**Background**

Wafer and substrate makers slice blocks of silicon carbide, sapphire and alumina. They need an oscillating multi-wire saw: one running diamond wire, wound many times side by side, cuts the whole block into slices while the block rocks. One cut lasts 20 to 50 hours, and the saw works round the clock. We plan to build 40 a year.

**Goals**

- Cut a block 400 mm long, 160 mm wide and 160 mm high, up to 41 kg, cemented to a 25 mm sawing strip.
- Cut slices from 0.35 to 10 mm. Slices under 1 mm use 0.12 mm wire at up to 20 N; thicker ones use 0.2 mm wire at 10 to 30 N.
- Run the wire at 1,200 m/min or more, in both directions, from a store of at least 25 km of 0.2 mm wire.
- Rock the block by at least ±5° at any depth of cut.
- Bearings that carry the wire's pull last 20,000 hours at full speed and the finest slice.
- The grooved parts that guide the wire wear. They must be changeable without removing a drive motor.

**Constraints**

- Size: at most 1.7 m wide, 2.3 m deep and 2.7 m high, with everything that sticks out.
- Mass: at most 5 t, ready to run.
- Supplies: 400 V three-phase at 80 A; air at 6 bar, G1/4; chilled water, G1/2; coolant refill, G3/4; mist extraction through a 70 mm duct.
- Coolant is water with an additive and must reach the cut at 20 to 24 °C.
- Blocks arrive on a lift trolley with two round tines, 56 mm apart, that fit 16 mm holes.
- Guards are interlocked. A powered guard closes with no more than 150 N, and only while a button is held.

## Design

**What the wire does to the machine**

I size for 0.3 mm slices, a little finer than asked. With a 0.15 mm kerf the pitch is 0.45 mm, so 400 / 0.45 = 889 wires lie side by side. At 20 N they pull 17.8 kN in each span. The thick wire is milder: 319 wires at 30 N pull 9.6 kN. The fine web therefore sizes the spindles, and the thick wire sizes the tensioning and the spools.

**Design decisions**

1. **Three rollers in a triangle.** At full feed the block's underside lies 168 mm below the web. Two rollers of 150 mm would put the returning wires only 149 mm below it, in the block's way. A pair that cleared the block and a slice tray would need rollers of about 210 mm, each nearly twice as heavy. I put a third roller 235 mm below the upper two. The tray's floor then lies 40 mm under the finished cut, inside the wire loop.

2. **The block comes down from above.** Fed upward, it would start between the web and the lower roller. That space is 235 mm high and leaves 75 mm for a 160 mm block to travel. From above, the stroke is 180 mm: 12 to approach, 160 to cut and almost 8 into the strip. A ball screw moves the slide on two size 30 rails.

3. **Rocking about the block's own centre.** The upper rollers stand 345 mm apart, which leaves 195 mm between them. An upright block has 17.5 mm each side. A pivot pin 165 mm above its centre would shift it 23 mm at 8° and strike a roller. Two curved rails of 300 mm radius put the axis inside the block, where no pin can go. The rocked block then reaches 90.4 mm from the middle and clears the rollers by 7.1 mm. A pinion on a toothed sector drives it at 18:1.

4. **Rollers held between cones.** An upper roller feels two spans at an angle, 1.78 × 17.8 = 31.7 kN. A roller with integral shafts would take its bearings out at every regrooving. Mine is a separate 39 kg roller, drawn between two shafts by an M24 bolt.
   - At 400 N m the bolt pulls about 83 kN (torque factor 0.2). The 82 to 103 mm contact ring stays closed up to 83 kN × 21 mm = 1.7 kN m. The web bends it with 15.9 kN × 78 mm = 1.2 kN m.
   - The front bearing cartridge jacks out 22 mm, the roller settles on cast rests, and it leaves sideways. The motor stays.
   - A pair of NU 2212 bearings carries each nose.

5. **Direct drive.** At 3,000 rpm, 1,200 m/min needs a 127 mm roller. I take 150 mm, which gives 1,400 m/min at 2,985 rpm. Each roller has its own 11 kW motor, without belts.

6. **Iron castings for the frame.** Base, head, feed column, slide and wire frame are GJL-300. The head is one casting with both bearing walls, so each pair of spindle seats is bored in one pass. It also holds the hopper and the oil and air galleries, which a weldment would need as added pieces.

7. **Wire store at the rear.** Spools beside the head would block the sides, where the rollers come out. Behind it, two spools stand upright with direct motors.
   - 30 km of wire builds up to about 190 mm on a 160 mm barrel with 220 mm flanges.
   - Wound at 30 N, that is 54,600 turns. They squeeze the barrel with 54,600 × 30 / (25 × 180) = 364 MPa, so it is quenched and tempered 42CrMo4.
   - A traversing pulley lays the wire. A servo arm of 150 mm keeps its tension.

8. **A coolant curtain on each side of the block.** Each slit of 0.5 × 430 mm passes 27 l/min at 2.1 m/s and reaches 15 mm beyond both ends of the block.

9. **Balanced guards.** A side guard weighs about 192 N, too much to drop freely. Air at 1.5 bar under its 32 mm piston carries 121 N, which leaves 71 N. The light front door is driven down at 2.5 bar: 79 N plus its own 52 N.

**Making forty a year**

- Frame castings: full-mould casting needs no stored pattern. They are stress relieved and milled, and the dowel holes are reamed through both mating castings together.
- Spindle housings, shafts and roller cores: turned; bearing seats and cones are ground. Each housing's bore and outside are ground in one holding.
- Roller sleeves: polyurethane cast on the core, then grooved while the roller runs on its own cones.
- Sector and pinion: 42CrMo4, hobbed and nitrided.
- Tank, pans and covers: laser-cut, folded sheet; 304 for the tank, pans and splash sheets, powder-coated steel for most outer covers.

**Bought in**

Motors and drives, bearings, straight and curved guides, ball screws, cylinders, pumps, coolers, fittings and switchgear.

**Order of assembly**

1. Level the base; set and dowel the head on it.
2. Fit guard cylinders, pumps, pipes and drip pans.
3. Fit rear cartridges, rollers, front cartridges, drawbolts, then motors.
4. Crane on the feed column with slide and cradle.
5. Add the wire frame with spools, arms and pulleys.
6. Fit hood, guards and side panels; slide in the tank; close the apron.
7. Add rear frame, cabinet, console and wiring.
8. Wind the web, insert the slice drawer and make a trial cut.

**Check against the brief**

- Block size and mass: met. Rocked, the block clears the rollers by 7.1 mm, and 41 kg puts about 100 N on each of the cradle's four guide blocks, which carry several kN. The last 8 mm of feed must also absorb the wire's bow, so cutting through is to be tested; a larger bow needs a slower feed or a dwell at the end.
- Slices: to be tested. The sleeves drawn have a 1.25 mm pitch and give slices of about 1 mm and up; thinner ones need finer sleeves, down to a 0.5 mm pitch, which aren't in the model yet.
- Tension: the arm needs 2 × 30 × 0.15 = 9 N m of its 10 N m. Steadiness at 10 N is to be tested.
- Wire speed: met, 1,400 m/min both ways; the spool motors then turn at 2,785 rpm at most.
- Wire store: met, 30 km.
- Rocking: met, ±7° between limit switches and ±8° at the stops. Even at the stops, and with the feed on its lower buffers, the work plate stays almost 3 mm above the wire.
- Bearing life: met by calculation. With an estimated 18.5 kN on a nose pair rated 250 kN (half the web's pull, plus what the outer bearing pushes back), (250 / 18.5)^(10/3) million turns is about 33,000 hours. Whether the grease lasts as long is to be worked out from its maker's data and tested; if not, the cartridges need regreasing ports.
- Roller change: met. Removing a motor itself means taking off at least the rear covers.
- Size: met, 1,485 × 2,034 × 2,450 mm with the doors shut.
- Mass: 4,000 kg specified dry, plus 90 kg of coolant and the block; to be weighed.
- Power: met. All 50 kW installed would take 50 kW / (√3 × 400 V) = 72 A, and the drives' common supply is rated only 36 kW.
- Air, water, refill and mist connections: met as specified, with G1/4, G1/2 and G3/4 ports.
- Coolant temperature: to be tested. The two curtains carry 54 l/min, which takes off 7.5 kW at a 2 K rise; the cooler is rated 10 kW. Whether it must grow depends on the cut's heat, still to be worked out, and on the chilled water's temperature, which the buyer must give.
- Trolley: met, two 16 mm holes 56 mm apart.
- Guards: met by calculation, 131 N at most, with interlocks and hold-to-run closing.

Still open: the finest swarf neither settles nor stays in the 50 µm filter, so the saw needs a separate centrifuge for 20 l/min. The buyer must be asked to provide it. A trade-off I accept: the doweled castings stay a set, and a replacement must be aligned and reamed anew.

design.py (build123d, millimetres) builds the pieces and their assembly, and ends with product, the parts list, where each made piece names the folder of its shop programs. Its other words: bodies: what moves as one, the first standing still; joins: how the copies of a body hold; joints: a tree, each at 0 in the pose drawn; stops: copies that meet at the end of a range; couples: gears, screws, belts and cables; cables: drawn only; order: each copy with the way it comes from, and how far; show: about six seconds of the product at work; bends: pressed aside as the other moves; yearly: how many are made in a year; spec: the ratings, loads, sizes and flows of such a product; drives: what moves each axis; tools: tool points with their payload; harnesses: wires and cables with their ends, holds and runs, cut to length; fills: oil, gas, sand, potting or vacuum in a vessel, not drawn; tolerances: datums, sizes and fits that matter, by piece. Part 1 of 12:

FILE: design.py
"""Oscillating multi-wire saw: three grooved rollers, a block of 400 x 160 x 160 fed down and rocked.

x is to the right, y to the rear, z up; the origin is on the floor under the middle of the wire web.
"""

from functools import cache
from math import acos, asin, atan2, cos, degrees, pi, radians, sin, sqrt, tan

from build123d import *


X, Y, Z = Vector(1, 0, 0), Vector(0, 1, 0), Vector(0, 0, 1)
SIDES = (-1, 1)
CUT = Mode.SUBTRACT
SHEET = 2

# Base
BASE_X, BASE_FRONT, BASE_REAR, BASE_BOTTOM, BASE_TOP = 538, -520, 1480, 118, 360
BASE_CHAMFER, BASE_WALL, BASE_RIB, BASE_RIM, BASE_BOSS, SUMP = 21, 25, 20, 45, 54, 5
BASE_EDGE = 3  # a cast bevel, so that milling leaves no sharp rim on top or underside
FOOT_X, FOOT_INSET, FOOT_THREAD = 448, 95, 24
SOLE_T, FOOT_BLOCK, FOOT_BLOCK_T = 12, 95, 20
FOOT_SPIGOT_D, FOOT_SPIGOT_H, SET_SCREW_L = 40, 10, 35
WELL_XS, WELL_YS, WELL_FLOOR, WELL_R = (355, 468), (412, 464), 295, 10  # the guards' cylinders stand in two wells
LIFTING_D, LIFTING_YS, LIFTING_Z = 76, (-260, 1050), 230

# Head frame
HEAD_X, HEAD_Y, DECK = 285, 400, 1692
CHAMBER_X, CHAMBER_Y, CEILING, SILL, TUNNEL_TOP = 245, 260, 1622, 905, 760
RECESS_X, RECESS_Y, BAR_BOTTOM, BAR_TOP, BOSS_R = 254, -320, 1215, 1243, 102
TRAY_X, TRAY_Z, TRAY_H, PAN_SLOPE, PAN_T, PAN_RIM, PAN_TONGUE, PAN_SEAL_T = 96, 1105, 30, 3, 3, 28, 225, 4
SPRAY_X, SPRAY_Z, SPRAY_D, SPRAY_AIM, SPRAY_SLIT, SLIT_SAW_D = 165, 1385, 25, 55, 0.5, 50
CURTAIN_D, CURTAIN_HALF, SLIT_L, FEED_HOLE_D, FEED_HOLE_PITCH, FEED_HOLES = 35, 232, 420, 3, 20, 21  # the slit tube lies round a drilled feed pipe
HOPPER_X, HOPPER_Y, HOPPER_TOP, HOPPER_NECK, HOPPER_LIP, HOPPER_WALL = 212, 232, 830, 775, 690, 12
LOADING_WINDOW, LOADING_R, DOOR_SEAL_W = [(87, 1312), (135, 1365), (215, 1365), (215, 1590)], 15, 8  # its right half
EXHAUST_D, EXHAUST_Y, EXHAUST_Z, EXHAUST_TOP = 70, 630, 1510, 1795
CABLE_WAY_X, CABLE_WAY_Y, CABLE_WAY_D, SILL_HALF_L = 150, 345, 60, 228
LEAD_IN, SPRAY_CORD, SPRAY_GLAND, SPRAY_GLAND_W = 1.2, 2.5, 29, 3.2
BREAK_X, BREAK_Z, BREAK_D, BUSH_D, BUSH_L, BUSH_COLLAR = 195, 1112, 10, 20, 44, 6  # the lower roller comes out under the bars

# Spindles; lengths run outward from the middle of the roller
SPINDLE_X, SPINDLE_Z, SPINDLE_DROP = 172.5, 1240, 235
SPINDLES = [(-SPINDLE_X, SPINDLE_Z), (SPINDLE_X, SPINDLE_Z), (0, SPINDLE_Z - SPINDLE_DROP)]
FLANGE_D, FLANGE_T, FLANGE_PCD, FLANGE_TURNS = 190, 18, 172, (48, 30, 15)
CAP_D, CAP_T, CAP_PCD, PLUG_D, PLUG_THREAD, LUG_W, LUG_REACH = 143, 12, 126, 82, 60, 45, 106
HOUSING_D, JOURNAL_D, JOURNAL_TIGHT, BEARING_D, NOSE_W, BEARING_W, SPACER_L = 155, 60, 0.02, 110, 28, 22, 6  # journals m5
SHOULDER, SHOULDER_R, BEARING_EDGE, STACK = 270, 1, 1.5, 2 * NOSE_W + SPACER_L + 2 * BEARING_W
CAP_SEAT, CAP_GAP = HEAD_Y + FLANGE_T, 0.8  # a bearing cap stays clear of its housing, so that it clamps the rings
RING_SEAT, RING_AT, RING_D, NOSE_AT, NOSE_D, BODY_AT = 76, 230, 144, 242, 132, 256  # labyrinth
NOSE_SEAL, CAP_SEAL = (72, 90, 10), (50, 68, 8)  # DIN 3760 shaft seals: shaft, bore, width
AIR_RING, OIL_RING, JACKET_D, JACKET_W, JACKET_LEAD, JACKET_TURNS = 277, 317, 145, 14, 20, 2
OIL_RETURN_RING = OIL_RING + JACKET_TURNS * JACKET_LEAD
FIT, TIGHT = 0.03, 0.03  # play of a located spigot, interference of a pressed one
ROLLER_D, CORE_D, CORE_HALF, SLEEVE_HALF, LAND_D = 150, 130, 220, 202, 151
REST_XS, REST_Y, REST_DROP = (14, 32), SLEEVE_HALF + 1, 100  # horns on the bearing walls, under the rollers' lands
CONE_D, CONE_L, CONE_ANGLE, NOSE_COLLAR, DRAWBOLT_D, DRAWBOLT_SEAT, SHAFT_FLATS, FLATS_L = 80, 13, 15, 104, 24, 396, 50, 6
WIRE_D, KERF, GROOVE_PITCH, GROOVE_DEPTH, GROOVES = 0.2, 0.26, 1.25, 0.5, 319  # the grooves open 103 degrees; wound full, they cut wafers of 1
SKIP = 4  # the wire is drawn in every fourth groove, as for plates of 4.74
WEB_PITCH, WEB_TURNS = SKIP * GROOVE_PITCH, GROOVES // SKIP + 1
WEB_R = ROLLER_D / 2 - GROOVE_DEPTH + 0.75 * WIRE_D
WEB_Z, WEB_HALF = SPINDLE_Z + WEB_R, (WEB_TURNS - 1) * WEB_PITCH / 2
WIRE_SPEED, TENSION, FINEST_PITCH = 1400e3 / 60, 20, 0.45  # mm/s, N; the spindles are rated for slices of 0.3: wire 0.12, kerf 0.15, sleeves grooved 0.2 deep

# Motor seats; lengths run from the seat's foot toward the motor
SEAT_SIDE, SEAT_FOOT, SEAT_TOP, SEAT_L, SEAT_HOLES, SEAT_BARREL, SEAT_BORE, DRAFT = 220, 32, 24, 170, 188, 172, 148, 1.5
SEAT_PILOT = FLANGE_D - 0.15
STUB_D, STUB_START, STUB_END, KEY_AT, COUPLING_AT = 35, 34, 84, 60, 39
# Servo flanges: side, spigot, hole circle, screw, flange thickness, shaft, shaft length
SERVO_180, SERVO_130, SERVO_60 = (180, 114.3, 200, 12, 18, STUB_D, 79), (130, 110, 145, 8, 12, 22, 57), (60, 50, 70, 5, 7, 14, 28)
PLUGS = {"M40": 46, "M23": 28, "M17": 21}  # round motor plugs, across
# Motors: flange, length, plug
ROLLER_SERVO, SPOOL_SERVO, TENSION_SERVO, TRAVERSE_SERVO = (SERVO_180, 340, "M40"), (SERVO_180, 220, "M23"), (SERVO_130, 200, "M23"), (SERVO_60, 130, "M17")
KEYS = {16: (5, 5, 3), 20: (6, 6, 3.5), 22: (6, 6, 3.5), 35: (10, 8, 5)}  # DIN 6885: width, height, depth in the shaft

STROKE = 180
OVERRUN, LEAD, FEED_RATIO = 5, 5, 20  # the lower limit switch and the buffers lie in the overrun
COLUMN_X, COLUMN_FACE, COLUMN_BACK, COLUMN_TOP, COLUMN_PLATE, SHELF = 223, 270, 392, 2250, 30, 1755
RAIL_W, RAIL_H, GUIDE_H, BLOCK_W, BLOCK_L, BLOCK_HOLES, RAIL_PITCH = 28, 26, 45, 60, 97.4, 40, 80  # size 30 profile rail
FEED_RAIL_X, FEED_RAIL_Z, FEED_RAIL_L, FEED_BLOCK_Z = 140, 1958, 516, (1945, 2145)
SCREW_Y, SCREW_D, SCREW_JOURNAL, SCREW_END, NUT_D, NUT_PCD, BUFFER_H = 275, 32, 25, 20, 50, 65, 20
THRUST_D, THRUST_W, THRUST_TOP, THRUST_BODY, THRUST_H, THRUST_PCD = 52, 15, 8, 85, 45, 115  # 7205 bearings
SLIDE_X, SLIDE_Y, SLIDE_DECK, SLIDE_DECK_T, SLIDE_PLATE = 178, COLUMN_FACE - GUIDE_H, 1870, 25, 30
SLIDE_TOP, NUT_LUG, NUT_LUG_H = COLUMN_TOP - COLUMN_PLATE - BUFFER_H, SHELF + BUFFER_H + STROKE + OVERRUN, 50
SPLASH_BOTTOM, SPLASH_GAP, WIPER_W = 1592, 5, 23
SWITCH_X, SWITCH_OUT, SWITCH_TAIL, SWITCH_GAP, DOG_L, LUBRICATOR_Z = 183, 22, 46, 2, 30, 2085

# Swing; heights are above its axis, which runs through the middle of the block
WORK_L, WORK_SIDE, WORK_GAP, STRIP_T, STRIP_CUT, SWING = 400, 160, 12, 25, 14, 8
SWING_Z = SPINDLE_Z + ROLLER_D / 2 + WORK_GAP + WORK_SIDE / 2
PLATE_BOTTOM, PLATE_HALF, PLATE_T, DOVETAIL_NECK, DOVETAIL_H, DOVETAIL_ANGLE = WORK_SIDE / 2 + STRIP_T, WORK_L / 2 + 5, 10, 100, 15, 60
PLATE_X, DOVETAIL_PLAY, JAW_HALF = 60, 0.5, 100  # rocked right over and on the buffers, the plate's edge stays 2.8 above the wire
CRADLE_X, CRADLE_BOTTOM, CRADLE_TOP, CHEEK_T, JAW_T = 85, PLATE_BOTTOM + PLATE_T + DOVETAIL_H, 165, 19, 18
SADDLE_Y, SADDLE_WALL, ARC_R, ARC_W, ARC_RAIL_H, ARC_H, ARC_BLOCK_ANGLE = 155, 20, 300, 15, 12.5, 24, 15
MODULE, SECTOR_TEETH, PINION_TEETH, SECTOR_T, PINION_SEAT, PINION_W = 2.5, 288, 16, 15, 27, 19
SECTOR_BORE, SECTOR_GAPS, PINION_BORE, BACKLASH, PROFILE_SHIFT = 656, 18, 16, 0.05, 0.3  # the pinion's teeth are shifted out and the sector's in
SECTOR_D, PINION_D = MODULE * (SECTOR_TEETH + 2 - 2 * PROFILE_SHIFT), MODULE * (PINION_TEETH + 2 + 2 * PROFILE_SHIFT)
SECTOR_HALF = SECTOR_GAPS * 180 / SECTOR_TEETH
PINION_Z = SWING_Z + MODULE * (SECTOR_TEETH + PINION_TEETH) / 2
SADDLE_X, KEEL, SWING_STOP_R, ARC_HOLE_ANGLE, GEAR_NOZZLE_L = 174, 225, 256, 12, 83
GEAR_HATCH, GEAR_HATCH_X, GEAR_HATCH_Y = (108, 46), 86, -185  # in the slide's deck, to the right of the mesh
BELLOWS_X, BELLOWS_W, BELLOWS_H, BELLOWS_LIP, PLEAT, PLEATS = 150, 32, 20, 2, 9, 6

# Wire handling
WALL_X, WALL_RIBS, WALL_Y, WALL_T, WALL_TOP, BENCH_Z, BENCH_T, BENCH_REAR = 380, 930, 1040, 25, 1700, 940, 100, 1340
PULLEY_R, WHEEL_D, SPOKES, RACE_HALF, AXLE_H, STAND_OFF = 50, 92, 6, 6, 15, 60
WIRE_X, WIRE_Y = WALL_X + AXLE_H, WALL_Y + STAND_OFF + AXLE_H
ARM_X, ARM_Z, ARM_L, ARM_W, ARM_SWING, STOP_R, STOP_D, STOP_STUD = 140, 1490, 150, 24, 25, 100, 30, (20, 2.5)
ARM_T, ARM_HUB, ARM_LUG, ARM_SLIT = 12, 6, 34, 2
TRAVERSE_X, TRAVERSE_PAD, MODULE_H, MODULE_AXIS, MODULE_END, CARRIAGE_L, SENSOR_X = 280, 15, 33, 18, 195, 58, 70
MODULE_FOOT, MODULE_HEAD, MODULE_STUB = -140, 145, 150  # along the module from its middle: its end blocks, and the screw's stub
SPOOL_X, SPOOL_SEAT, SPOOL_D, SPOOL_FLANGE_T, BARREL_D, BARREL_WALL, WINDING, PACK_R = 125, 45, 220, 15, 160, 25, 180, 88
SPOOL_CONE, STEM_D, STEM_TOP, DRIVE_PIN_R, MANDREL_CAP_T, LOCK_WASHER_T = 70, 40, 303, 48, 14, 2.5
SPRING_D, SPRING_WIRE, SPRING_COILS, SPRING_FREE, SPRING_L = 56, 5, 2, 50, 30
REEL_BODY, REEL_JOURNAL, REEL_BEARING, REEL_W, REEL_SHOULDER, REEL_SPACER, REEL_END = 120, 50, 90, 20, 5, 55, -118  # 7210 bearings
SPOOL_Y, SPOOL_TOP = WIRE_Y + PACK_R, SPOOL_SEAT + 2 * SPOOL_FLANGE_T + WINDING
TRAVERSE_Z = BENCH_Z + (SPOOL_SEAT + SPOOL_TOP) / 2 + PULLEY_R
TRAVERSE_STROKE = WINDING + 2 * OVERRUN  # the wire turns back at the spool's flanges, short of the end stops

# Covers
APRON_X, APRON_Y, APRON_TOP, SIDE_TOP = 515, -495, 942, 990
TOWER_FRONT, TOWER_REAR, TOWER_TOP = 410, 705, 1845
POST_IN, POST_OUT, POST_Y, POST_TOP, POST_T, FOOT_PLATE = 305, 495, 470, 1860, 4, 10
GUARD_X, GUARD_FRONT, GUARD_CHAMFER, GUARD_BOTTOM, GUARD_TOP, GUARD_LIFT = 463, -412, 51, 948, 1731, 450
GUARD_REAR, GUARD_RAIL_X, GUARD_RAIL_Z, GUARD_RAIL_L, GUARD_BLOCK_Z = POST_Y - GUIDE_H, 419, 1000, 865, (1510, 1792)
WINDOW_Y, WINDOW_Z, WINDOW_L, WINDOW_H, PANE_T, PANE_LAP = 50, 1320, 410, 185, 4, 20
STRIP_IN, STRIP_W, STRIP_DEPTH, STRIP_GROOVE, STRIP_BOTTOM, STRIP_TOP, STRIP_PITCH = 270, 17, 20, 4.5, 984, 1715, 141
HOOD_X, HOOD_FRONT, HOOD_TOP, KERB_H = 255, -340, 2450, 18
DOOR_X, DOOR_Y, DOOR_T, DOOR_LIFT, DOOR_TONGUE, DOOR_GUIDE_Z, DOOR_GROOVE = 238, -330, 3, 350, 125, 1322, 4
LIFTER_Y, LIFTER_Z, LIFTER_CAP, LIFTER_SLIDE = -285, 1700, 25, 100
ROOM_X, ROOM_REAR, ROOF, TUBE, TUBE_WALL, FRAME_FRONT, MULLION_T = 470, 1450, 1803, 50, 5, 795, 5
REAR_DOOR_W, REAR_DOOR_T, REAR_DOOR_GAP, HINGE_R, HINGE_SPAN, LATCH_REACH, DOOR_SWING = 413, 25, 3, 6, 1000, 35, 110
COWL_X, COWL_FRONT, COWL_L, COWL_TOP, COWL_SKIRT, FAN_SIDE, FAN_X = 305, 725, 650, 2000, 95, 180, 130
HATCH, HATCH_Z, HOOD_HATCH_Y, HOOD_HATCH_Z = (280, 450), 645, -70, 2080
BAY_HATCH, BAY_HATCH_Y, BAY_HATCH_Z, BAY_WAY_Y, BAY_WAY_TOP = (160, 450), 600, 615, 535, 720
CABINET_D, CABINET_W, CABINET_H, CABINET_Z, CABINET_DOOR_T, PLATE_STAND = 353, 715, 1417, 386, 22, 20
CONSOLE_D, CONSOLE_L, CONSOLE_H, CONSOLE_Y, CONSOLE_Z, CONSOLE_CHAMFER = 187, 530, 524, 735, 1048, 28

# Coolant, oil and air
TANK_X, TANK_FRONT, TANK_REAR, TANK_H, BAY_X, WEIR_Y, DRAIN_X, DRAIN_Y, DRAIN_Z = 238, -365, 390, 300, 420, -275, 60, -440, 26
SUCTION_Y, PUMP_X, PUMP_Y, PUMP_AXIS, FILTER_X, FILTER_Y, FILTER_Z = -330, 410, -10, 90, 380, 235, 760
AIR_X, AIR_Y = 140, 575
COOLER_Y, COOLER_PORTS, COOLER_SIDE, RISER_X, RISER_Y, MANIFOLD_Z, GALLERY_X = 820, (50, 286), 25, 284, 490, 830, -265
GALLERIES = {"oil in": (OIL_RING, 790, 10), "oil out": (OIL_RETURN_RING, 820, 10), "air": (AIR_RING, 850, 6)}  # in the head frame: y, z, bore
G18, G14, G12, G34, G1, G114 = (9.73, 0.907), (13.16, 1.337), (20.96, 1.814), (26.44, 1.814), (33.25, 2.309), (41.91, 2.309)  # ISO 228 pipe threads: diameter, pitch
# ISO 8434-1 cutting ring fittings by tube: its wall, across flats, port face to the tube's end, depth of the socket, height of an elbow's axis
TUBES = {12: (1.5, 22, 12, 18, 16), 18: (1.5, 32, 14, 20, 22), 22: (1.5, 36, 16, 20, 24), 25: (2, 41, 18, 24, 24), 35: (2, 50, 18, 26, 32)}

IRON, STEEL, DC01, GALVANISED, STAINLESS = "cast iron GJL-300", "mild steel S235", "steel DC01", "galvanised steel DX51D", "stainless steel 304"
ALLOY, C45, ALUMINIUM, ACETAL = "alloy steel 42CrMo4", "steel C45", "aluminium 6061-T6", "acetal (POM)"
STRAW, YELLOW, LEMON, CREAM, LIME = "#eaf2a6 paint", "#eaf357 paint", "#f0f291 paint", "#f1f3ca paint", "#def3a4 paint"
GREEN, MINT, GREY, WHITE = "#2ff35f paint", "#7ff2a8 paint", "#6c6c6d paint", "#fbfbf9 paint"
BLACK, BRIGHT, PALE = "#26282b paint", "steel", "#d7d3cf paint"


# ---------------------------------------------------------------- Places and features


def facing(x, y, z, way):
    """A place whose z axis points along way; if that is level, its y axis points up."""
    return Location(Plane((x, y, z), x_dir=X if abs(way.Z) > 0.9 else Z.cross(way), z_dir=way))


def grid(places, xs, ys, z=0):
    return [at * Pos(x, y, z) for at in places for x in xs for y in ys]


def circle(places, pcd, count, z=0, start=0):
    return [at * Rot(0, 0, start + k * 360 / count) * Pos(pcd / 2, 0, z) for at in places for k in range(count)]


def diagonal(places, x, y, z=0):
    return [at * Pos(s * x, s * y, z) for at in places for s in SIDES]


def along(places, *zs):
    return [at * Pos(0, 0, z) for at in places for z in zs]


def both(size, middle=0):
    return (middle - size, middle + size)


def symmetric(half):
    """An outline from its right half, given from the bottom up."""
    return [*half, *[(-x, y) for x, y in reversed(half)]]


def corners(xs, ys):
    """A rectangle whose edges are 0 bottom, 1 right, 2 top, 3 left."""
    return [(xs[0], ys[0]), (xs[1], ys[0]), (xs[1], ys[1]), (xs[0], ys[1])]


HOME, OVER = Location(), Rot(0, 180, 0)
HALF_TURNS = [HOME, Rot(0, 0, 180)]


def cuboid(xs, ys, zs, r=0, axis=Axis.Z):
    """A box between limits, with its edges along axis rounded (all of them if axis is None)."""
    solid = Solid.make_box(*(abs(b - a) for a, b in (xs, ys, zs)), Plane((min(xs), min(ys), min(zs))))
    return solid.fillet(r, solid.edges().filter_by(axis) if axis else solid.edges()) if r else solid


def block(xs, ys, zs, r=0, axis=Axis.Z, mode=Mode.ADD, at=HOME):
    add(at * cuboid(xs, ys, zs, r, axis), mode=mode)


def rod(d, z0, z1, mode=Mode.ADD, at=(HOME,)):
    add([place * Solid.make_cylinder(d / 2, abs(z1 - z0), Plane((0, 0, min(z0, z1)))) for place in at], mode=mode)


def broken(profile, edge):
    """The outline of (diameter, z) with its square outer corners chamfered."""
    points, out = [Vector(d / 2, z) for d, z in profile], []
    ring = list(zip(points[-1:] + points, points, points[1:] + points))
    sense = sum(at.cross(after).Z for _, at, after in ring)
    for before, at, after in ring:
        a, b = at - before, after - at
        square = at.X > 0 and a.cross(b).Z * sense > 0 and abs(a.dot(b)) < 1e-9 and min(a.length, b.length) > 3 * edge
        out += [at - a.normalized() * edge, at + b.normalized() * edge] if square else [at]
    return [(2 * v.X, v.Y) for v in out]


def turned(*profile, mode=Mode.ADD, edge=0, shoulders=()):
    """Revolves a closed outline of (diameter, z) about z; the inside corners named as shoulders get a radius."""
    with BuildSketch(Plane.XZ) as section:
        Polygon(*[(d / 2, z) for d, z in (broken(profile, edge) if edge else profile)], align=None)
        for d, z in shoulders:
            fillet(section.vertices().sort_by_distance((d / 2, z))[0], SHOULDER_R)
    revolve(section.sketch, Axis.Z, mode=mode)


def prism(outline, z0, z1, r=0, plane=Plane.XY, mode=Mode.ADD):
    with BuildSketch(plane.offset(z0)) as section:
        Polygon(*outline, align=None)
        if r:
            fillet(section.vertices(), r)
    extrude(section.sketch, z1 - z0, dir=plane.z_dir, mode=mode)


def hexagon(flats, z0, z1, mode=Mode.ADD):
    prism([(flats / sqrt(3) * cos(k * pi / 3), flats / sqrt(3) * sin(k * pi / 3)) for k in range(6)], z0, z1, mode=mode)


def key(d, length, z, mode=Mode.ADD):
    """A round-ended key, or its seat, on the +x side of a shaft."""
    wide, high, deep = KEYS[d]
    with BuildSketch(Plane.YZ.offset(d / 2 - deep)) as section:
        with Locations((0, z)):
            SlotOverall(length, wide, rotation=90)
    extrude(section.sketch, high, mode=mode)


def keyway_top(d):
    _, high, deep = KEYS[d]
    return d / 2 - deep + high + 0.3


def keyway(d, z0, z1):
    block((0, keyway_top(d)), both(KEYS[d][0] / 2), (z0, z1), mode=CUT)


def keyed_bore(d, z0, z1):
    rod(d, z0, z1, CUT)
    keyway(d, z0, z1)


def ring(bore, outside, width):
    with BuildPart() as p:
        rod(outside, 0, width)
        rod(bore, 0, width, CUT)
    return p.part


def spacer(bore, outside, width):
    with BuildPart() as p:
        turned(*corners((bore, outside), (0, width)), edge=0.5)
    return p.part


def dowel(d, length):
    with BuildPart() as p:
        turned(*corners((0, d), (0, length)), edge=d / 10)
    return p.part


def inner_ring(bore, outside, width, edge=0):
    with BuildPart() as p:
        turned(*corners((bore, bore + 0.32 * (outside - bore)), (0, width)), edge=edge)
    return p.part


def outer_ring(bore, outside, width):
    return ring(bore + 0.32 * (outside - bore) + 0.6, outside, width)


def slotted_nut(bore, outside, width):
    with BuildPart() as p:
        turned((bore, 0), (1.22 * bore, 0), (outside, width / 4), (outside, width), (bore, width))
        for at in circle([HOME], outside, 4):
            block(both(outside / 30), both(outside / 24), (0, width), mode=CUT, at=at)
    return p.part


def hex_nut(bore, flats, width):
    with BuildPart() as p:
        hexagon(flats, 0, width)
        rod(bore, 0, width, CUT)
    return p.part


def mirrored(part):
    with BuildPart() as p:
        add(part)
        mirror(about=Plane.YZ, mode=Mode.REPLACE)
    return p.part


def tooth_gaps(teeth, shift, angles, width):
    """Cuts involute gaps of 20 degrees at these angles from +y; shift: of the profile, in modules."""
    pitch, pressure = MODULE * teeth / 2, radians(20)
    base, root, tip = pitch * cos(pressure), pitch + (shift - 1.25) * MODULE, pitch + (shift + 1.05) * MODULE
    flank, wide = [], (pi / 2 - 2 * shift * tan(pressure)) * MODULE + BACKLASH
    for k in range(5):
        r = max(base, root) + (tip - max(base, root)) * k / 4
        roll = acos(base / r)
        half = wide / (2 * pitch) + tan(roll) - roll - tan(pressure) + pressure
        flank.append(Vector(r * sin(half), r * cos(half)))
    other = [Vector(-v.X, v.Y) for v in flank]
    floor = [v * (root / base) for v in (flank[0], other[0])] if root < base else []
    with BuildSketch() as gap:
        with BuildLine():
            Spline(flank)
            Spline(other)
            Polyline(flank[0], *floor, other[0])
            Polyline(flank[-1], Vector(0, tip + 1), other[-1])
        make_face()
    extrude([Rot(0, 0, angle) * gap.face() for angle in angles], width, dir=Z, mode=CUT)


# ---------------------------------------------------------------- Sheet metal: the inside radius is one thickness
# Every cut edge is brushed to R0.3 in the flat, before folding and coating; it is drawn square


def inset(before, corner, after, first, second):
    """The corner when its two edges move to their left by first and second, and whether it turns left."""
    a, b = (corner - before).normalized(), (after - corner).normalized()
    turn = a.cross(b).Z
    return corner + (b * first - a * second) / turn, turn > 0


def bent(line, z0, z1, t=SHEET, plane=Plane.XY):
    """A sheet with parallel bends; the metal lies to the left of the line."""
    line = [Vector(v) for v in line]
    bends = [inset(*line[k - 1:k + 2], t, t) for k in range(1, len(line) - 1)]
    first, last = (v + Z.cross(way).normalized() * t for v, way in ((line[0], line[1] - line[0]), (line[-1], line[-1] - line[-2])))
    with BuildSketch(plane.offset(z0)) as section:
        Polygon(*line, last, *[v for v, _ in reversed(bends)], first, align=None)
        for near, (far, left) in zip(line[1:], bends):
            for v, r in ((near, 2 * t if left else t), (far, t if left else 2 * t)):
                fillet(section.vertices().sort_by_distance(v)[0], r)
    extrude(section.sketch, z1 - z0, dir=plane.z_dir)


def panel(outline, flanges, t=SHEET, lips=None):
    """A flat from z = 0 to t with flanges {edge: outside height}, down if negative, and lips {edge: width} turned outward."""
    outline, n, lips = [Vector(v) for v in outline], len(outline), lips or {}
    flat = [inset(outline[k - 1], outline[k], outline[(k + 1) % n], 2 * t * ((k - 1) % n in flanges), 2 * t * (k in flanges)) for k in range(n)]
    prism([v for v, _ in flat], 0, t)
    for k, high in flanges.items():
        (start, start_convex), (end, end_convex) = flat[k], flat[(k + 1) % n]
        way, length = (end - start).normalized(), (end - start).length
        plane = Plane(end, x_dir=way.cross(Z), z_dir=-way)
        if k in lips:
            line = [(-t, 0), (2 * t, 0), (2 * t, high - t), (2 * t + lips[k], high - t)]
        else:
            line = [(-t, 0), (2 * t, 0), (2 * t, high)] if high > 0 else [(-t, 0), (t, 0), (t, t + high)]
        bent(line, 0 if end_convex else 2 * t, length if start_convex else length - 2 * t, t, plane)
        for neighbour, z, sign in (((k + 1) % n, 0, -1), ((k - 1) % n, length, 1)):
            if high > 0 and neighbour in flanges:  # the legs close the corner
                reach = t - 0.2 if flanges[neighbour] > 0 else 2 * t
                block((t, 2 * t), (2.5 * t, high - 2.5 * t * (k in lips)), (z, z + sign * reach), at=plane.location)


def all_round(high):
    return dict.fromkeys(range(4), high)


# ---------------------------------------------------------------- Parts list: pieces, their places, bodies and screws

PIECES, AT, BODIES, DRILLED, SOCKETS = {}, {}, {"frame": []}, {}, {}
PITCH = {3: 0.5, 4: 0.7, 5: 0.8, 6: 1, 8: 1.25, 10: 1.5, 12: 1.75, 16: 2, 20: 2.5, 24: 3}
CLEARANCE = {3: 3.4, 4: 4.5, 5: 5.5, 6: 6.6, 8: 9, 10: 11, 12: 13.5, 16: 17.5, 20: 22}
SOCKET_HEADS = {3: (5.5, 2.5), 4: (7, 3), 5: (8.5, 4), 6: (10, 5), 8: (13, 6), 10: (16, 8), 12: (18, 10), 16: (24, 14), 20: (30, 17)}
BUTTON_HEADS = {3: (5.7, 2), 4: (7.6, 2.5), 5: (9.5, 3)}
CLINCH_D, LUG_T = 6.4, 1.5  # shank of a self-clinching nut M5; a ring lug with its toothed washer


def share(items, k, count):
    return items[k * len(items) // count:(k + 1) * len(items) // count]


def listed(name, entry, places, bodies):
    """Lists copies of a piece, shared evenly and in turn among the bodies that carry them, and gives their names."""
    PIECES.setdefault(name, entry)
    names = [f"{name}-{len(AT.setdefault(name, [])) + k + 1}" for k in range(len(places))]
    AT[name] += places
    for k, body in enumerate(bodies):
        BODIES.setdefault(body, []).extend(share(names, k, len(bodies)))
    return names


def made(name, material, finish, places=(HOME,), on=("frame",), **more):
    listed(name, {"folder": name.lower().replace(" ", "_"), "material": material, "finish": finish, **more}, places, on)


def bought(name, what, finish, grams, places, on=("frame",), **more):
    listed(name, {"bought": what, "finish": finish, "grams": grams, **more}, places, on)


def standard(name, what, places, on=("frame",)):
    listed(name, {"bought": what}, places, on)


def every(*pieces):
    return [f"{name}-{k + 1}" for name in pieces for k in range(len(AT[name]))]


def thread(d, pitch, z0, z1, male=False):
    return {"male": male, "d": d, "pitch": pitch, "from": [0, 0, z0], "to": [0, 0, z1]}


@cache
def tapped_hole(d, depth):
    """What tap and core drill take away, down from z = 0."""
    core, floor = d - PITCH[d], depth + 2 * PITCH[d]
    with BuildPart(mode=Mode.PRIVATE) as p:
        turned((0, 0), (d, 0), (d, -depth), (core, -depth), (core, -floor), (0, -floor - 0.3 * core))
    return p.part


class Screws:
    """A set of like screws. faces: where each crosses the joint, z toward its head; grip: from there to the head; sink: the counterbore's depth."""

    def __init__(self, d, length, faces, grip, sink=0, on=("frame",), button=False):
        self.d, self.length, self.faces, self.grip, self.sink, self.on = d, length, faces, grip, sink, on
        self.depth = length - grip + 2 * PITCH[d]
        kind, norm = ("Button screw", "ISO7380") if button else ("Cap screw", "ISO4762")
        self.names = listed(f"{kind} M{d}x{length}", {"bought": f"{norm} M{d}x{length}", "finish": "stainless steel"}, along(faces, grip), on)

    def passage(self):
        clear, wide, top = CLEARANCE[self.d], SOCKET_HEADS[self.d][0] + 1, self.grip + self.sink
        with BuildPart(mode=Mode.PRIVATE) as p:
            rod(clear, 0, self.grip)
            if self.sink:
                rod(wide, self.grip, top)
        return p.part

    def into(self, name):
        """Lists their tapped holes with the bought unit that they go into."""
        for face in share(self.faces, 0, len(AT[name])):
            PIECES[name].setdefault("threads", []).append(port(AT[name][0].inverse() * face, (self.d, PITCH[self.d]), self.depth))
        return self

    def clinched(self):
        """Gives each a self-clinching nut in the back of the sheet that it goes into."""
        self.nuts = listed("Clinch nut", {"bought": f"CLINCH M{self.d}"}, [at * OVER for at in along(self.faces, -SHEET)], self.on)
        self.seats = Holes(CLINCH_D, SHEET, self.faces)
        return self


class Holes:
    """A set of like drillings. mouths: where each begins, z outward; tap: diameter and pitch of a thread, long deep, in its mouth."""

    def __init__(self, d, depth, mouths, tap=None, long=0, reamed=False):
        self.d, self.depth, self.faces, self.tap, self.long, self.reamed = d, depth, mouths, tap, long, reamed

    def passage(self):
        with BuildPart(mode=Mode.PRIVATE) as p:
            turned((0, 0), (self.d, 0), (self.d, -self.depth), (0, -self.depth - 0.3 * self.d * (not self.reamed)))
            if self.tap:
                core, floor = core_of(self.tap), self.long + 2 * self.tap[1]
                turned((0, 0), (self.tap[0], 0), (self.tap[0], -self.long), (core, -self.long), (core, -floor), (0, -floor - 0.3 * core))
        return p.part


class Socket:
    """Where wires meet a unit: the mouth of a socket for the plug named in by, or the middle of a row of terminals. Its place has z outward and x along the row."""

    def __init__(self, x, y, z, out, pins, pitch=4.5, by="ferrule", row=None):
        self.place = Location(Plane((x, y, z), x_dir=row or (Z if out.X else X), z_dir=out))
        self.pins, self.pitch, self.by = pins, pitch, by

    def ways(self):
        return [self.place * Pos((k - (self.pins - 1) / 2) * self.pitch, 0, 0) for k in range(self.pins)]


def sockets(name):
    """Gives the unit being built its round sockets, its headers and the mouths of its terminals."""
    rounds, headers = {"M12": 12, "M12 power": 16}, {"RJ45": (16, 14), "pluggable 5.08": (23, 12), "pluggable 3.81": (10, 8), "Mini-Fit": (10, 10), "D-sub": (40, 13)}
    for socket in SOCKETS[name].values():
        if socket.by in rounds:
            rod(rounds[socket.by], -14, 0, at=[socket.place])
        elif socket.by in headers:
            block(*(both(size / 2) for size in headers[socket.by]), (-8, 0), at=socket.place)
        elif socket.by == "ferrule":
            rod(min(0.7 * socket.pitch, 12), -1, 0, CUT, socket.ways())


def core_of(tap):
    return round(tap[0] - tap[1], 1)


def tapped(tap, long, mouths):
    """Tapped holes for studs, fittings and sensors."""
    return Holes(core_of(tap), long + 2 * tap[1], mouths, tap, long)


def port(at, tap, long):
    """An inside thread that goes in at this place of a piece."""
    ends = [[round(v, 3) + 0 for v in (at * Pos(0, 0, z)).position] for z in (0, -long)]
    return {"male": False, "d": tap[0], "pitch": tap[1], "from": ends[0], "to": ends[1]}


def sheet_screws(faces, sheets=1, on=("frame",)):
    return Screws(5, 10, faces, sheets * SHEET, on=on, button=True)


def hatch_screws(name, opening=HATCH):
    return Screws(5, 12, grid(AT[name], *(both(size / 2 + 5) for size in opening)), PANE_T, button=True).clinched()


def drill(name, clear=(), tap=(), holes=()):
    """Cuts the clearance holes and tapped holes of these sets of screws, and other drillings, in the piece being built, and lists them with it."""
    back, DRILLED[name] = AT[name][0].inverse(), (clear, tap, holes)
    tools = [(s, s.passage()) for s in (*clear, *holes)] + [(s, tapped_hole(s.d, s.depth)) for s in tap]
    add([back * face * tool for s, tool in tools for face in s.faces], mode=CUT)


@cache
def make_cap_screw(d, length):
    head, socket = SOCKET_HEADS[d]
    with BuildPart() as p:
        turned((0, -length), (d - 1, -length), (d, 0.5 - length), (d, 0), (head, 0), (head, 0.9 * d), (head - 0.2 * d, d), (0, d))
        hexagon(socket, 0.45 * d, d, CUT)
    return p.part


@cache
def make_button_screw(d, length):
    head, socket = BUTTON_HEADS[d]
    with BuildPart() as p:
        with BuildSketch(Plane.XZ):
            with BuildLine():
                Polyline((0.38 * d, 0.55 * d), (0, 0.55 * d), (0, -length), (d / 2 - 0.5, -length), (d / 2, 0.5 - length), (d / 2, 0), (head / 2, 0), (head / 2, 0.08 * d))
                RadiusArc((0.38 * d, 0.55 * d), (head / 2, 0.08 * d), 1.1 * d)
            make_face()
        revolve(axis=Axis.Z)
        hexagon(socket, 0.2 * d, 0.55 * d, CUT)
    return p.part


def motor_socket(plug, foot):
    """An angled socket that swivels on its foot; one cable brings power, brake and encoder."""
    rod(PLUGS[plug], -5, PLUGS[plug] + 4, at=[foot])


def socket_foot(flange, length):
    return facing(0, flange[0] / 2, -0.72 * length, Y)


def servo_case(flange, length, plug, brake=0):
    """A servo motor with its face on z = 0, its body below, and its socket on the +y side; brake: what a holding brake adds to its length."""
    side, spigot, pcd, screw, thick, shaft, _ = flange
    half, waist = side / 2, pcd / sqrt(2) - side / 2 - 1.4 * screw
    with BuildPart() as p:
        block(both(half), both(half), (-thick, 0), side / 12)
        prism(symmetric([(waist, -half), (half, -waist), (half, waist), (waist, half)]), -0.86 * length, -thick, side / 30)
        rod(0.7 * side, -length - brake, -0.86 * length)
        rod(spigot, 0, 3)
        motor_socket(plug, socket_foot(flange, length))
        rod(shaft + 0.1, -length / 2, 3, CUT)
        rod(CLEARANCE[screw], -thick, 0, CUT, circle([HOME], pcd, 4, start=45))
    return p.part


def servo_shaft(flange, length, _):
    shaft, out = flange[5:]
    with BuildPart() as p:
        turned((0, 0.1 - length / 2), (shaft, 0.1 - length / 2), (shaft, out - 1), (shaft - 2, out), (0, out))
        if shaft in KEYS:
            key(shaft, out / 2, 0.7 * out)
    return p.part


def servo_screws(flange, motors, length):
    return Screws(flange[3], length, circle([at * OVER for at in motors], flange[2], 4, start=45), flange[4])


def pair(name):
    return [f"left {name}", f"right {name}"]


# ---------------------------------------------------------------- Base and head frame

FOOT_YS = (BASE_FRONT + FOOT_INSET, BASE_REAR - FOOT_INSET)
BED = [Pos(0, 0, BASE_TOP)]
FEET = grid([HOME], both(FOOT_X), FOOT_YS)
FRONT = [facing(x, 0, z, -Y) for x, z in SPINDLES]
REAR = [facing(x, 0, z, Y) for x, z in SPINDLES]
HEAD_FACE, HEAD_BACK = facing(0, -HEAD_Y, 0, -Y), facing(0, HEAD_Y, 0, Y)
PANS = [turn * Pos(HEAD_X, 0, SILL) * Rot(0, -PAN_SLOPE, 0) for turn in reversed(HALF_TURNS)]
SPRAYS = [facing(s * SPRAY_X, HEAD_Y, SPRAY_Z, Y) for s in SIDES]
EXHAUST = facing(0, HEAD_Y, EXHAUST_Z, Y)

made("Base", IRON, STRAW)
made("Sole bar", STEEL, GREY, grid([HOME], [0], FOOT_YS, BASE_BOTTOM - SOLE_T))
made("Foot block", STEEL, "#838384 paint", along(FEET, BASE_BOTTOM - SOLE_T - FOOT_BLOCK_T))
bought("Levelling foot", "levelling foot M24 x 110, pad 110, 40 kN", "blackened steel", 1600, FEET, material=STEEL, threads=[thread(FOOT_THREAD, 3, 40, 148, True)])
FOOT_LOCKS = tapped((8, 1.25), SET_SCREW_L + 3, [at * facing(FOOT_BLOCK / 2, 0, FOOT_BLOCK_T / 2, X) for at in AT["Foot block"]])
bought("Foot set screw", f"set screw M8 x {SET_SCREW_L} with brass tip", "blackened steel", 11, [at * facing(FOOT_THREAD / 2, 0, FOOT_BLOCK_T / 2, X) for at in AT["Foot block"]],
       material=STEEL, threads=[thread(8, 1.25, 2, SET_SCREW_L, True)])  # locks the levelled foot
made("Head frame", IRON, GREY)
FOOT_SCREWS = Screws(10, 40, [at * OVER * Pos(s * 32, s * 32, 0) for at in along(FEET, BASE_BOTTOM) for s in SIDES], SOLE_T + FOOT_BLOCK_T - 11, 11)
HEAD_SCREWS = Screws(20, 70, grid(BED, both(HEAD_X + 32), (-345, -115, 115, 345)), 40)
standard("Head dowel", "ISO2338 16x70", [turn * Pos(HEAD_X + 32, -230, BASE_TOP - 30) for turn in HALF_TURNS])
HEAD_DOWELS = Holes(16, 76, along(AT["Head dowel"], 70), reamed=True)
# The saw is slung from a spreader frame by two bars 70 x 1900 through the base, either side of its centre of mass; their ends stand clear of cabinet and console
LIFTING_WAYS = [facing(0, y, LIFTING_Z, X) for y in LIFTING_YS]
WELLS = [sorted(s * x for x in WELL_XS) for s in SIDES]
WELL_DRAINS = Holes(10, BASE_WALL + 2, grid([HOME], both(WELL_XS[0] + 14), [sum(WELL_YS) / 2], WELL_FLOOR))
# Oil and purge air: a gallery along the left wall feeds one across each bearing wall, and a riser goes from that to each housing
LONG_GALLERY = {name: Holes(d, HEAD_Y + y + d / 2, [facing(GALLERY_X, HEAD_Y, z, Y)], G14, 12) for name, (y, z, d) in GALLERIES.items()}
CROSS_GALLERY = {name: Holes(d - 1, HEAD_X + SPINDLE_X + d / 2, [facing(-HEAD_X, s * y, z, -X) for s in SIDES], G14, 12) for name, (y, z, d) in GALLERIES.items()}
RISERS = [Holes(d - 2, top - HOUSING_D / 2 + 2 - TUNNEL_TOP, [facing(x, s * y, TUNNEL_TOP, -Z) for s in SIDES], G14, 12) for y, _, d in GALLERIES.values() for x, top in SPINDLES]
OIL_IN, OIL_OUT, PURGE_IN = LONG_GALLERY["oil in"].faces[0], CROSS_GALLERY["oil out"].faces[0], LONG_GALLERY["air"].faces[0]
HEAD_DRILLINGS = [*LONG_GALLERY.values(), *CROSS_GALLERY.values(), *RISERS]
bought("Gallery plug", "sealing plug DIN 906 G1/4 with hexagon socket, stainless", STAINLESS, 7,
       [at for holes in HEAD_DRILLINGS for at in holes.faces if at not in (OIL_IN, OIL_OUT, PURGE_IN)], threads=[thread(*G14, 0, -10, True)])
# A broken wire whips against one of two insulated bars beside the web, and earths it
BREAK_BARS, BREAK_NUT = [facing(s * BREAK_X, 0, BREAK_Z, Y) for s in SIDES], 8.4
BREAK_LUG, BUSH_THREAD, BUSH_BORE_L = HEAD_Y + BUSH_COLLAR + BREAK_NUT, (BUSH_D, 1.5), 35
made("Break bar", STAINLESS, STAINLESS, BREAK_BARS, threads=[thread(BREAK_D, PITCH[BREAK_D], HEAD_Y - BUSH_L - 5, HEAD_Y + 30, True)])
made("Front bar bush", ACETAL, "white plastic", along(BREAK_BARS, -CHAMBER_Y))
made("Rear bar bush", ACETAL, "white plastic", along(BREAK_BARS, HEAD_Y), threads=[thread(BREAK_D, PITCH[BREAK_D], BUSH_COLLAR, -BUSH_L), thread(*BUSH_THREAD, -4, -BUSH_L, True)])
standard("Break bar nut", f"ISO4032 M{BREAK_D}", along(BREAK_BARS, HEAD_Y + BUSH_COLLAR) + along(BREAK_BARS, BREAK_LUG + LUG_T))
SOCKETS["Break bar"] = {"lead": Socket(0, 0, BREAK_LUG, -Y, 1, by=f"ring M{BREAK_D}", row=Z)}
BUSH_HOLES = [Holes(BUSH_D, HEAD_Y - CHAMBER_Y, along([at * OVER for at in BREAK_BARS], HEAD_Y), reamed=True),
              Holes(core_of(BUSH_THREAD), HEAD_Y - CHAMBER_Y, along(BREAK_BARS, HEAD_Y), BUSH_THREAD, BUSH_L + 3)]
CABLE_WAYS = grid([HOME], both(CABLE_WAY_X), [CABLE_WAY_Y])


def base_pads():
    """The lands that stand out of the base's sunk top, as limits in x and y."""
    right = [((HEAD_X - 45, BASE_X), (BASE_FRONT, TOWER_REAR + 5)), ((WALL_X - 30, BASE_X), (TOWER_REAR, BASE_REAR)), ((150, HEAD_X), (BASE_FRONT, HEAD_Y))]
    left = [((-x1, -x0), ys) for (x0, x1), ys in right]
    return [*right, *left, (both(WALL_X), both(50, COOLER_Y)), (both(WALL_X), (WALL_RIBS - 5, WALL_Y + 5)), (both(140, AIR_X), both(35, AIR_Y))]


@cache
def base_casting(stock=0):
    x, c = BASE_X, BASE_CHAMFER
    bays, inside = 6, BASE_REAR - BASE_FRONT - 2 * BASE_WALL
    step = (inside + BASE_RIB) / bays
    lanes = [(-x + BASE_WALL, -HEAD_X - BASE_RIB), (-HEAD_X, -BASE_RIB / 2), (BASE_RIB / 2, HEAD_X), (HEAD_X + BASE_RIB, x - BASE_WALL)]
    with BuildPart() as p:
        prism(symmetric([(x - c, BASE_FRONT), (x, BASE_FRONT + c), (x, BASE_REAR - c), (x - c, BASE_REAR)]), BASE_BOTTOM - stock, BASE_TOP + stock)
        chamfer(p.edges().filter_by(Plane.XY), BASE_EDGE + stock)
        cores = [cuboid(lane, (0, step - BASE_RIB), (0, BASE_TOP - BASE_WALL), 15, None) for lane in lanes]  # cored from below
        add([Pos(0, BASE_FRONT + BASE_WALL + k * step, 0) * core for k in range(bays) for core in cores], mode=CUT)
        for at in FEET:  # bosses over the feet
            block(both(70), both(75), (BASE_BOTTOM - stock, BASE_BOTTOM + 45), 20, at=at)
            block(both(70), both(BASE_RIB / 2), (BASE_BOTTOM, BASE_TOP - 10), at=at)
        rod(LIFTING_D, -x, x, CUT, LIFTING_WAYS)
        for x0, x1 in WELLS:
            block((x0 - BASE_RIB, x1 + BASE_RIB), (WELL_YS[0] - BASE_RIB, WELL_YS[1] + BASE_RIB), (WELL_FLOOR - BASE_WALL, BASE_TOP - 10), 20)
            block((x0 + stock, x1 - stock), (WELL_YS[0] + stock, WELL_YS[1] - stock), (WELL_FLOOR + stock, BASE_TOP + stock), WELL_R, mode=CUT)
        for holes in (HEAD_SCREWS, HEAD_DOWELS, WALL_SCREWS, WALL_DOWELS):  # bosses under the bolts and dowels of the two frames
            rod(holes.d + 26, BASE_TOP - BASE_BOSS, BASE_TOP - 10, at=[Pos(at.position.X, at.position.Y, 0) for at in holes.faces])
        with BuildSketch(Plane.XY.offset(BASE_TOP - SUMP)):  # sunk between the pads, where it catches drips
            Polygon(*corners(both(x - BASE_RIM), (BASE_FRONT + BASE_RIM, BASE_REAR - BASE_RIM)), align=None)
            for pad in base_pads():
                Polygon(*corners(*pad), align=None, mode=CUT)
        extrude(amount=SUMP + stock, mode=CUT)
    return p.part


@cache
def make_base():
    with BuildPart() as p:
        add(base_casting())
        drill("Base", tap=[FOOT_SCREWS, HEAD_SCREWS, WALL_SCREWS, TANK_SCREWS, PUMP_SCREWS, COOLER_SCREWS, OIL_SCREWS, VALVE_SCREWS, CYLINDER_SCREWS, POST_SCREWS, SIDE_SCREWS, FRAME_SCREWS],
              holes=[Holes(FOOT_THREAD + 2, 36, [at * OVER for at in along(FEET, BASE_BOTTOM)]), HEAD_DOWELS, WALL_DOWELS, WELL_DRAINS])
    return p.part


@cache
def make_sole_bar():
    with BuildPart() as p:
        block(both(APRON_X), both(70), (0, SOLE_T), 6)
        rod(FOOT_SPIGOT_D + 0.6, 0, SOLE_T, CUT, grid([HOME], both(FOOT_X), [0]))
        drill("Sole bar", [FOOT_SCREWS])
    return p.part


@cache
def make_foot_block():
    with BuildPart() as p:
        block(both(FOOT_BLOCK / 2), both(FOOT_BLOCK / 2), (0, FOOT_BLOCK_T), 3)
        rod(FOOT_SPIGOT_D, 0, FOOT_BLOCK_T + FOOT_SPIGOT_H)  # lengthens the thread inside the sole bar
        drill("Foot block", [FOOT_SCREWS], holes=[tapped((FOOT_THREAD, 3), FOOT_BLOCK_T + FOOT_SPIGOT_H, [AT["Foot block"][0] * OVER]), FOOT_LOCKS])
    return p.part


@cache
def make_foot_set_screw():
    with BuildPart() as p:
        turned((0, 0), (5, 0), (5, 1.5), (7, 1.5), (8, 2), (8, SET_SCREW_L), (0, SET_SCREW_L))
        hexagon(4, SET_SCREW_L - 5, SET_SCREW_L, CUT)
    return p.part


@cache
def make_levelling_foot():
    with BuildPart() as p:
        turned((0, 0), (106, 0), (110, 2), (110, 10), (104, 13), (48, 19), (42, 24), (0, 24))
        hexagon(34, 24, 35)
        turned((0, 35), (32, 35), (FOOT_THREAD, 39), (FOOT_THREAD, 146), (20, 148), (0, 148))
    return p.part

@cache
def head_casting(stock=0):
    ys, top = both(HEAD_Y + stock), DECK + stock
    with BuildPart() as p:
        block(both(HEAD_X + stock), ys, (BASE_TOP, top))
        block(both(HEAD_X + 60), both(HEAD_Y), (BASE_TOP - stock, BASE_TOP + HEAD_SCREWS.grip + stock), 20)
        block(both(CHAMBER_X), both(CHAMBER_Y), (HOPPER_TOP, SILL + 60), 25, mode=CUT)
        block(both(BASE_X), both(CHAMBER_Y), (SILL + 4, CEILING), 28, Axis.X, CUT)  # side windows, which also take the slings
        block(both(CHAMBER_X), ys, (0, TUNNEL_TOP), 50, Axis.Y, CUT)  # tunnel for the tank
        block(both(HOPPER_X + HOPPER_WALL), both(HOPPER_Y + HOPPER_WALL), (HOPPER_LIP, HOPPER_NECK), 25 + HOPPER_WALL)  # the hopper's lip drips inside the tank's rim
        block(both(HOPPER_X), both(HOPPER_Y), (HOPPER_LIP, HOPPER_NECK), 25, mode=CUT)
        for x, y, z in ((HOPPER_X, HOPPER_Y, HOPPER_NECK), (CHAMBER_X, CHAMBER_Y, HOPPER_TOP)):
            with BuildSketch(Plane.XY.offset(z)):
                RectangleRounded(2 * x, 2 * y, 25)
        loft(ruled=True, mode=CUT)
        block(both(SLIDE_X + SHEET + SPLASH_GAP), both(SLIDE_Y + SHEET + SPLASH_GAP), (CEILING, top), 12, mode=CUT)
        with BuildSketch(Plane.XZ.offset(-RECESS_Y)):  # the door's recess leaves a boss round each upper spindle
            Polygon(*corners(both(RECESS_X), (BAR_TOP, top)), align=None)
            with Locations(*SPINDLES[:2]):
                Circle(BOSS_R, mode=CUT)
        extrude(amount=HEAD_Y, mode=CUT)
        prism(symmetric(LOADING_WINDOW), CHAMBER_Y - 30, HEAD_Y + stock, LOADING_R, Plane.XZ, CUT)
        chute = [(DOOR_Y - 1, BAR_TOP), (DOOR_Y - 1, BAR_TOP - 15), (5 - CHAMBER_Y, BAR_TOP - 85), (5 - CHAMBER_Y, BAR_TOP - 40), (RECESS_Y + 20, BAR_TOP)]
        prism(chute, *both(68), plane=Plane.YZ, mode=CUT)  # leads the door's drips back into the chamber
        block(both(TRAY_X + 6), (-HEAD_Y - stock, 5 - CHAMBER_Y), (TRAY_Z, TRAY_Z + TRAY_H + 4), 6, Axis.Y, CUT)  # way for the slice tray
        for s in SIDES:  # cored pockets, and two gutters under the tray
            block((s * 62, s * CHAMBER_X), (CHAMBER_Y + 40, HEAD_Y + 30), (SPRAY_Z + 45, CEILING), 20, None, CUT)
            block((s * (SPINDLE_X + 20), s * (CHAMBER_X + 5)), (CHAMBER_Y + 50, HEAD_Y + 30), (SILL - 15, BREAK_Z - 27), 20, None, CUT)
            prism([(8 - HEAD_Y, TRAY_Z), (8 - HEAD_Y, TRAY_Z - 3), (5 - CHAMBER_Y, TRAY_Z - 12), (5 - CHAMBER_Y, TRAY_Z)], *both(16, s * 68), plane=Plane.YZ, mode=CUT)
        block(both(52), (CHAMBER_Y + 45, HEAD_Y + 30), (TRAY_Z + 20, SPRAY_Z + 5), 20, None, CUT)
        for x in both(125):  # finger holds behind the lower cover's edge
            block(both(25, x), (-HEAD_Y - stock, 15 - HEAD_Y), (APRON_TOP - 30, APRON_TOP + 20), 10, Axis.Y, CUT)
        for at in PANS:  # sloping sills
            block((-60, 10), both(SILL_HALF_L), (0, 20), mode=CUT, at=at)
        for at in FRONT + REAR:  # bored with the seats, they lie 2 under a roller's lands and carry it when its cones are drawn
            for s in SIDES:
                block([s * x for x in REST_XS], (-REST_DROP, -REST_DROP / 2), (REST_Y, CHAMBER_Y + 5), 4, at=at)
        rod(HOUSING_D - 2 * stock, *ys, CUT, REAR)
        rod(CABLE_WAY_D, CEILING - 20, top, CUT, CABLE_WAYS)  # for hoses and cables into the hood
        block(both(HEAD_X + stock), (-HEAD_Y - 30, SUCTION_Y + 45), both(42, BASE_TOP + PUMP_AXIS), 20, Axis.X, CUT)  # the tank's fittings slide out through these
        rod(EXHAUST_D - 4, CHAMBER_Y - 30 - HEAD_Y, stock, CUT, [EXHAUST])
    return p.part


@cache
def make_head_frame():
    with BuildPart() as p:
        add(head_casting())
        add([at * Solid.make_cone(HOUSING_D / 2, HOUSING_D / 2 + LEAD_IN, LEAD_IN) for at in along(FRONT + REAR, HEAD_Y - LEAD_IN)], mode=CUT)  # lead-ins for the O-rings
        rod(SPRAY_GLAND, -SPRAY_GLAND_W, 0, CUT, SPRAYS)
        drill("Head frame", [HEAD_SCREWS],
              [HOUSING_SCREWS, SEAT_SCREWS, COLUMN_SCREWS, WIPER_SCREWS, ENTRY_SCREWS, PAN_SCREWS, SPRAY_SCREWS, FILTER_SCREWS, MANIFOLD_SCREWS,
               COVER_SCREWS, STRIP_SCREWS, DOOR_GUIDE_SCREWS, LIFTER_POST_SCREWS, BACK_SCREWS, LID_SCREWS, HOOD_SCREWS, TUNNEL_SCREWS, EXHAUST_SCREWS],
              [Holes(SPRAY_D + 0.5, HEAD_Y - CHAMBER_Y, SPRAYS), *BUSH_HOLES, HEAD_DOWELS, COLUMN_DOWELS, *HEAD_DRILLINGS, TIE_HOLES["Head frame"]])
    return p.part


@cache
def make_head_dowel():
    return dowel(16, 70)


@cache
def make_gallery_plug():
    with BuildPart() as p:
        turned(*corners((0, G14[0]), (-10, 0)), edge=0.7)
        hexagon(7, -5, 0, CUT)
    return p.part


@cache
def make_break_bar():
    with BuildPart() as p:
        turned(*corners((0, BREAK_D), (1 - CHAMBER_Y - BUSH_BORE_L + BUSH_COLLAR, HEAD_Y + 30)), edge=0.5)
    return p.part


def bar_bush(*shank):
    turned((0, -BUSH_L), *shank, (BUSH_D + 8, 0), (BUSH_D + 8, BUSH_COLLAR), (0, BUSH_COLLAR), edge=0.5)


@cache
def make_front_bar_bush():
    """Blind, so that it also shuts its hole in the wall; the bar's tip keeps it in."""
    with BuildPart() as p:
        bar_bush((BUSH_D - 1, -BUSH_L), (BUSH_D + 0.08, 2 - BUSH_L), (BUSH_D + 0.08, 0))
        drill("Front bar bush", holes=[Holes(BREAK_D + 0.2, BUSH_BORE_L, along(AT["Front bar bush"], BUSH_COLLAR))])
    return p.part


@cache
def make_rear_bar_bush():
    with BuildPart() as p:
        bar_bush((BUSH_D - 2, -BUSH_L), (BUSH_D, 1 - BUSH_L), (BUSH_D, -4), (BUSH_D - 2.4, -4), (BUSH_D - 2.4, 0))
        Hole(BREAK_D / 2)
    return p.part


@cache
def make_break_bar_nut():
    return hex_nut(BREAK_D, 16, BREAK_NUT)


# ---------------------------------------------------------------- Spindles and rollers

ROLLERS = [*pair("roller"), "lower roller"]
CARTRIDGES = [at * Rot(0, 0, turn) for at, turn in zip(FRONT, FLANGE_TURNS)] + REAR
O_RING_AT = (AIR_RING - 9, AIR_RING + 9, OIL_RETURN_RING + 14)
CONE_TIP, CAP_FACE, DRAWBOLT_IN = CORE_HALF - CONE_L + 3, CAP_SEAT + CAP_T, 42
# To change a roller, its front housing is jacked out this far; the O-rings of the oil jacket then still lie either side of both oil holes, and inside the bore
DRAW_BACK = 2 * (CORE_HALF - CONE_TIP) + 2
DRAWBOLT_KEY, DRAWBOLT_SOCKET = 19, (DRAWBOLT_SEAT + 9, DRAWBOLT_SEAT + 21)
SHAFT_SHOULDERS = [(RING_SEAT, RING_AT), (NOSE_SEAL[0], NOSE_AT - 2), (JOURNAL_D + JOURNAL_TIGHT, SHOULDER)]  # the pull of the web bends the turning shafts here
JOURNAL_THREAD = thread(JOURNAL_D, 2, SHOULDER + STACK + 2, SHOULDER + STACK + 14, True)
PLUG_THREADS, PLUG_L = [thread(PLUG_THREAD, 1.5, CAP_FACE, CAP_SEAT - 8)], 11

made("Spindle housing", "stainless steel 420", WHITE, CARTRIDGES)
standard("Jacket O-ring", "ORING 150x3", along(CARTRIDGES, *O_RING_AT))
bought("Nose seal", "shaft seal DIN 3760 A 72 x 90 x 10, FKM", "#5a3a2a plastic", 35, along(CARTRIDGES, NOSE_AT), material="rubber FKM")
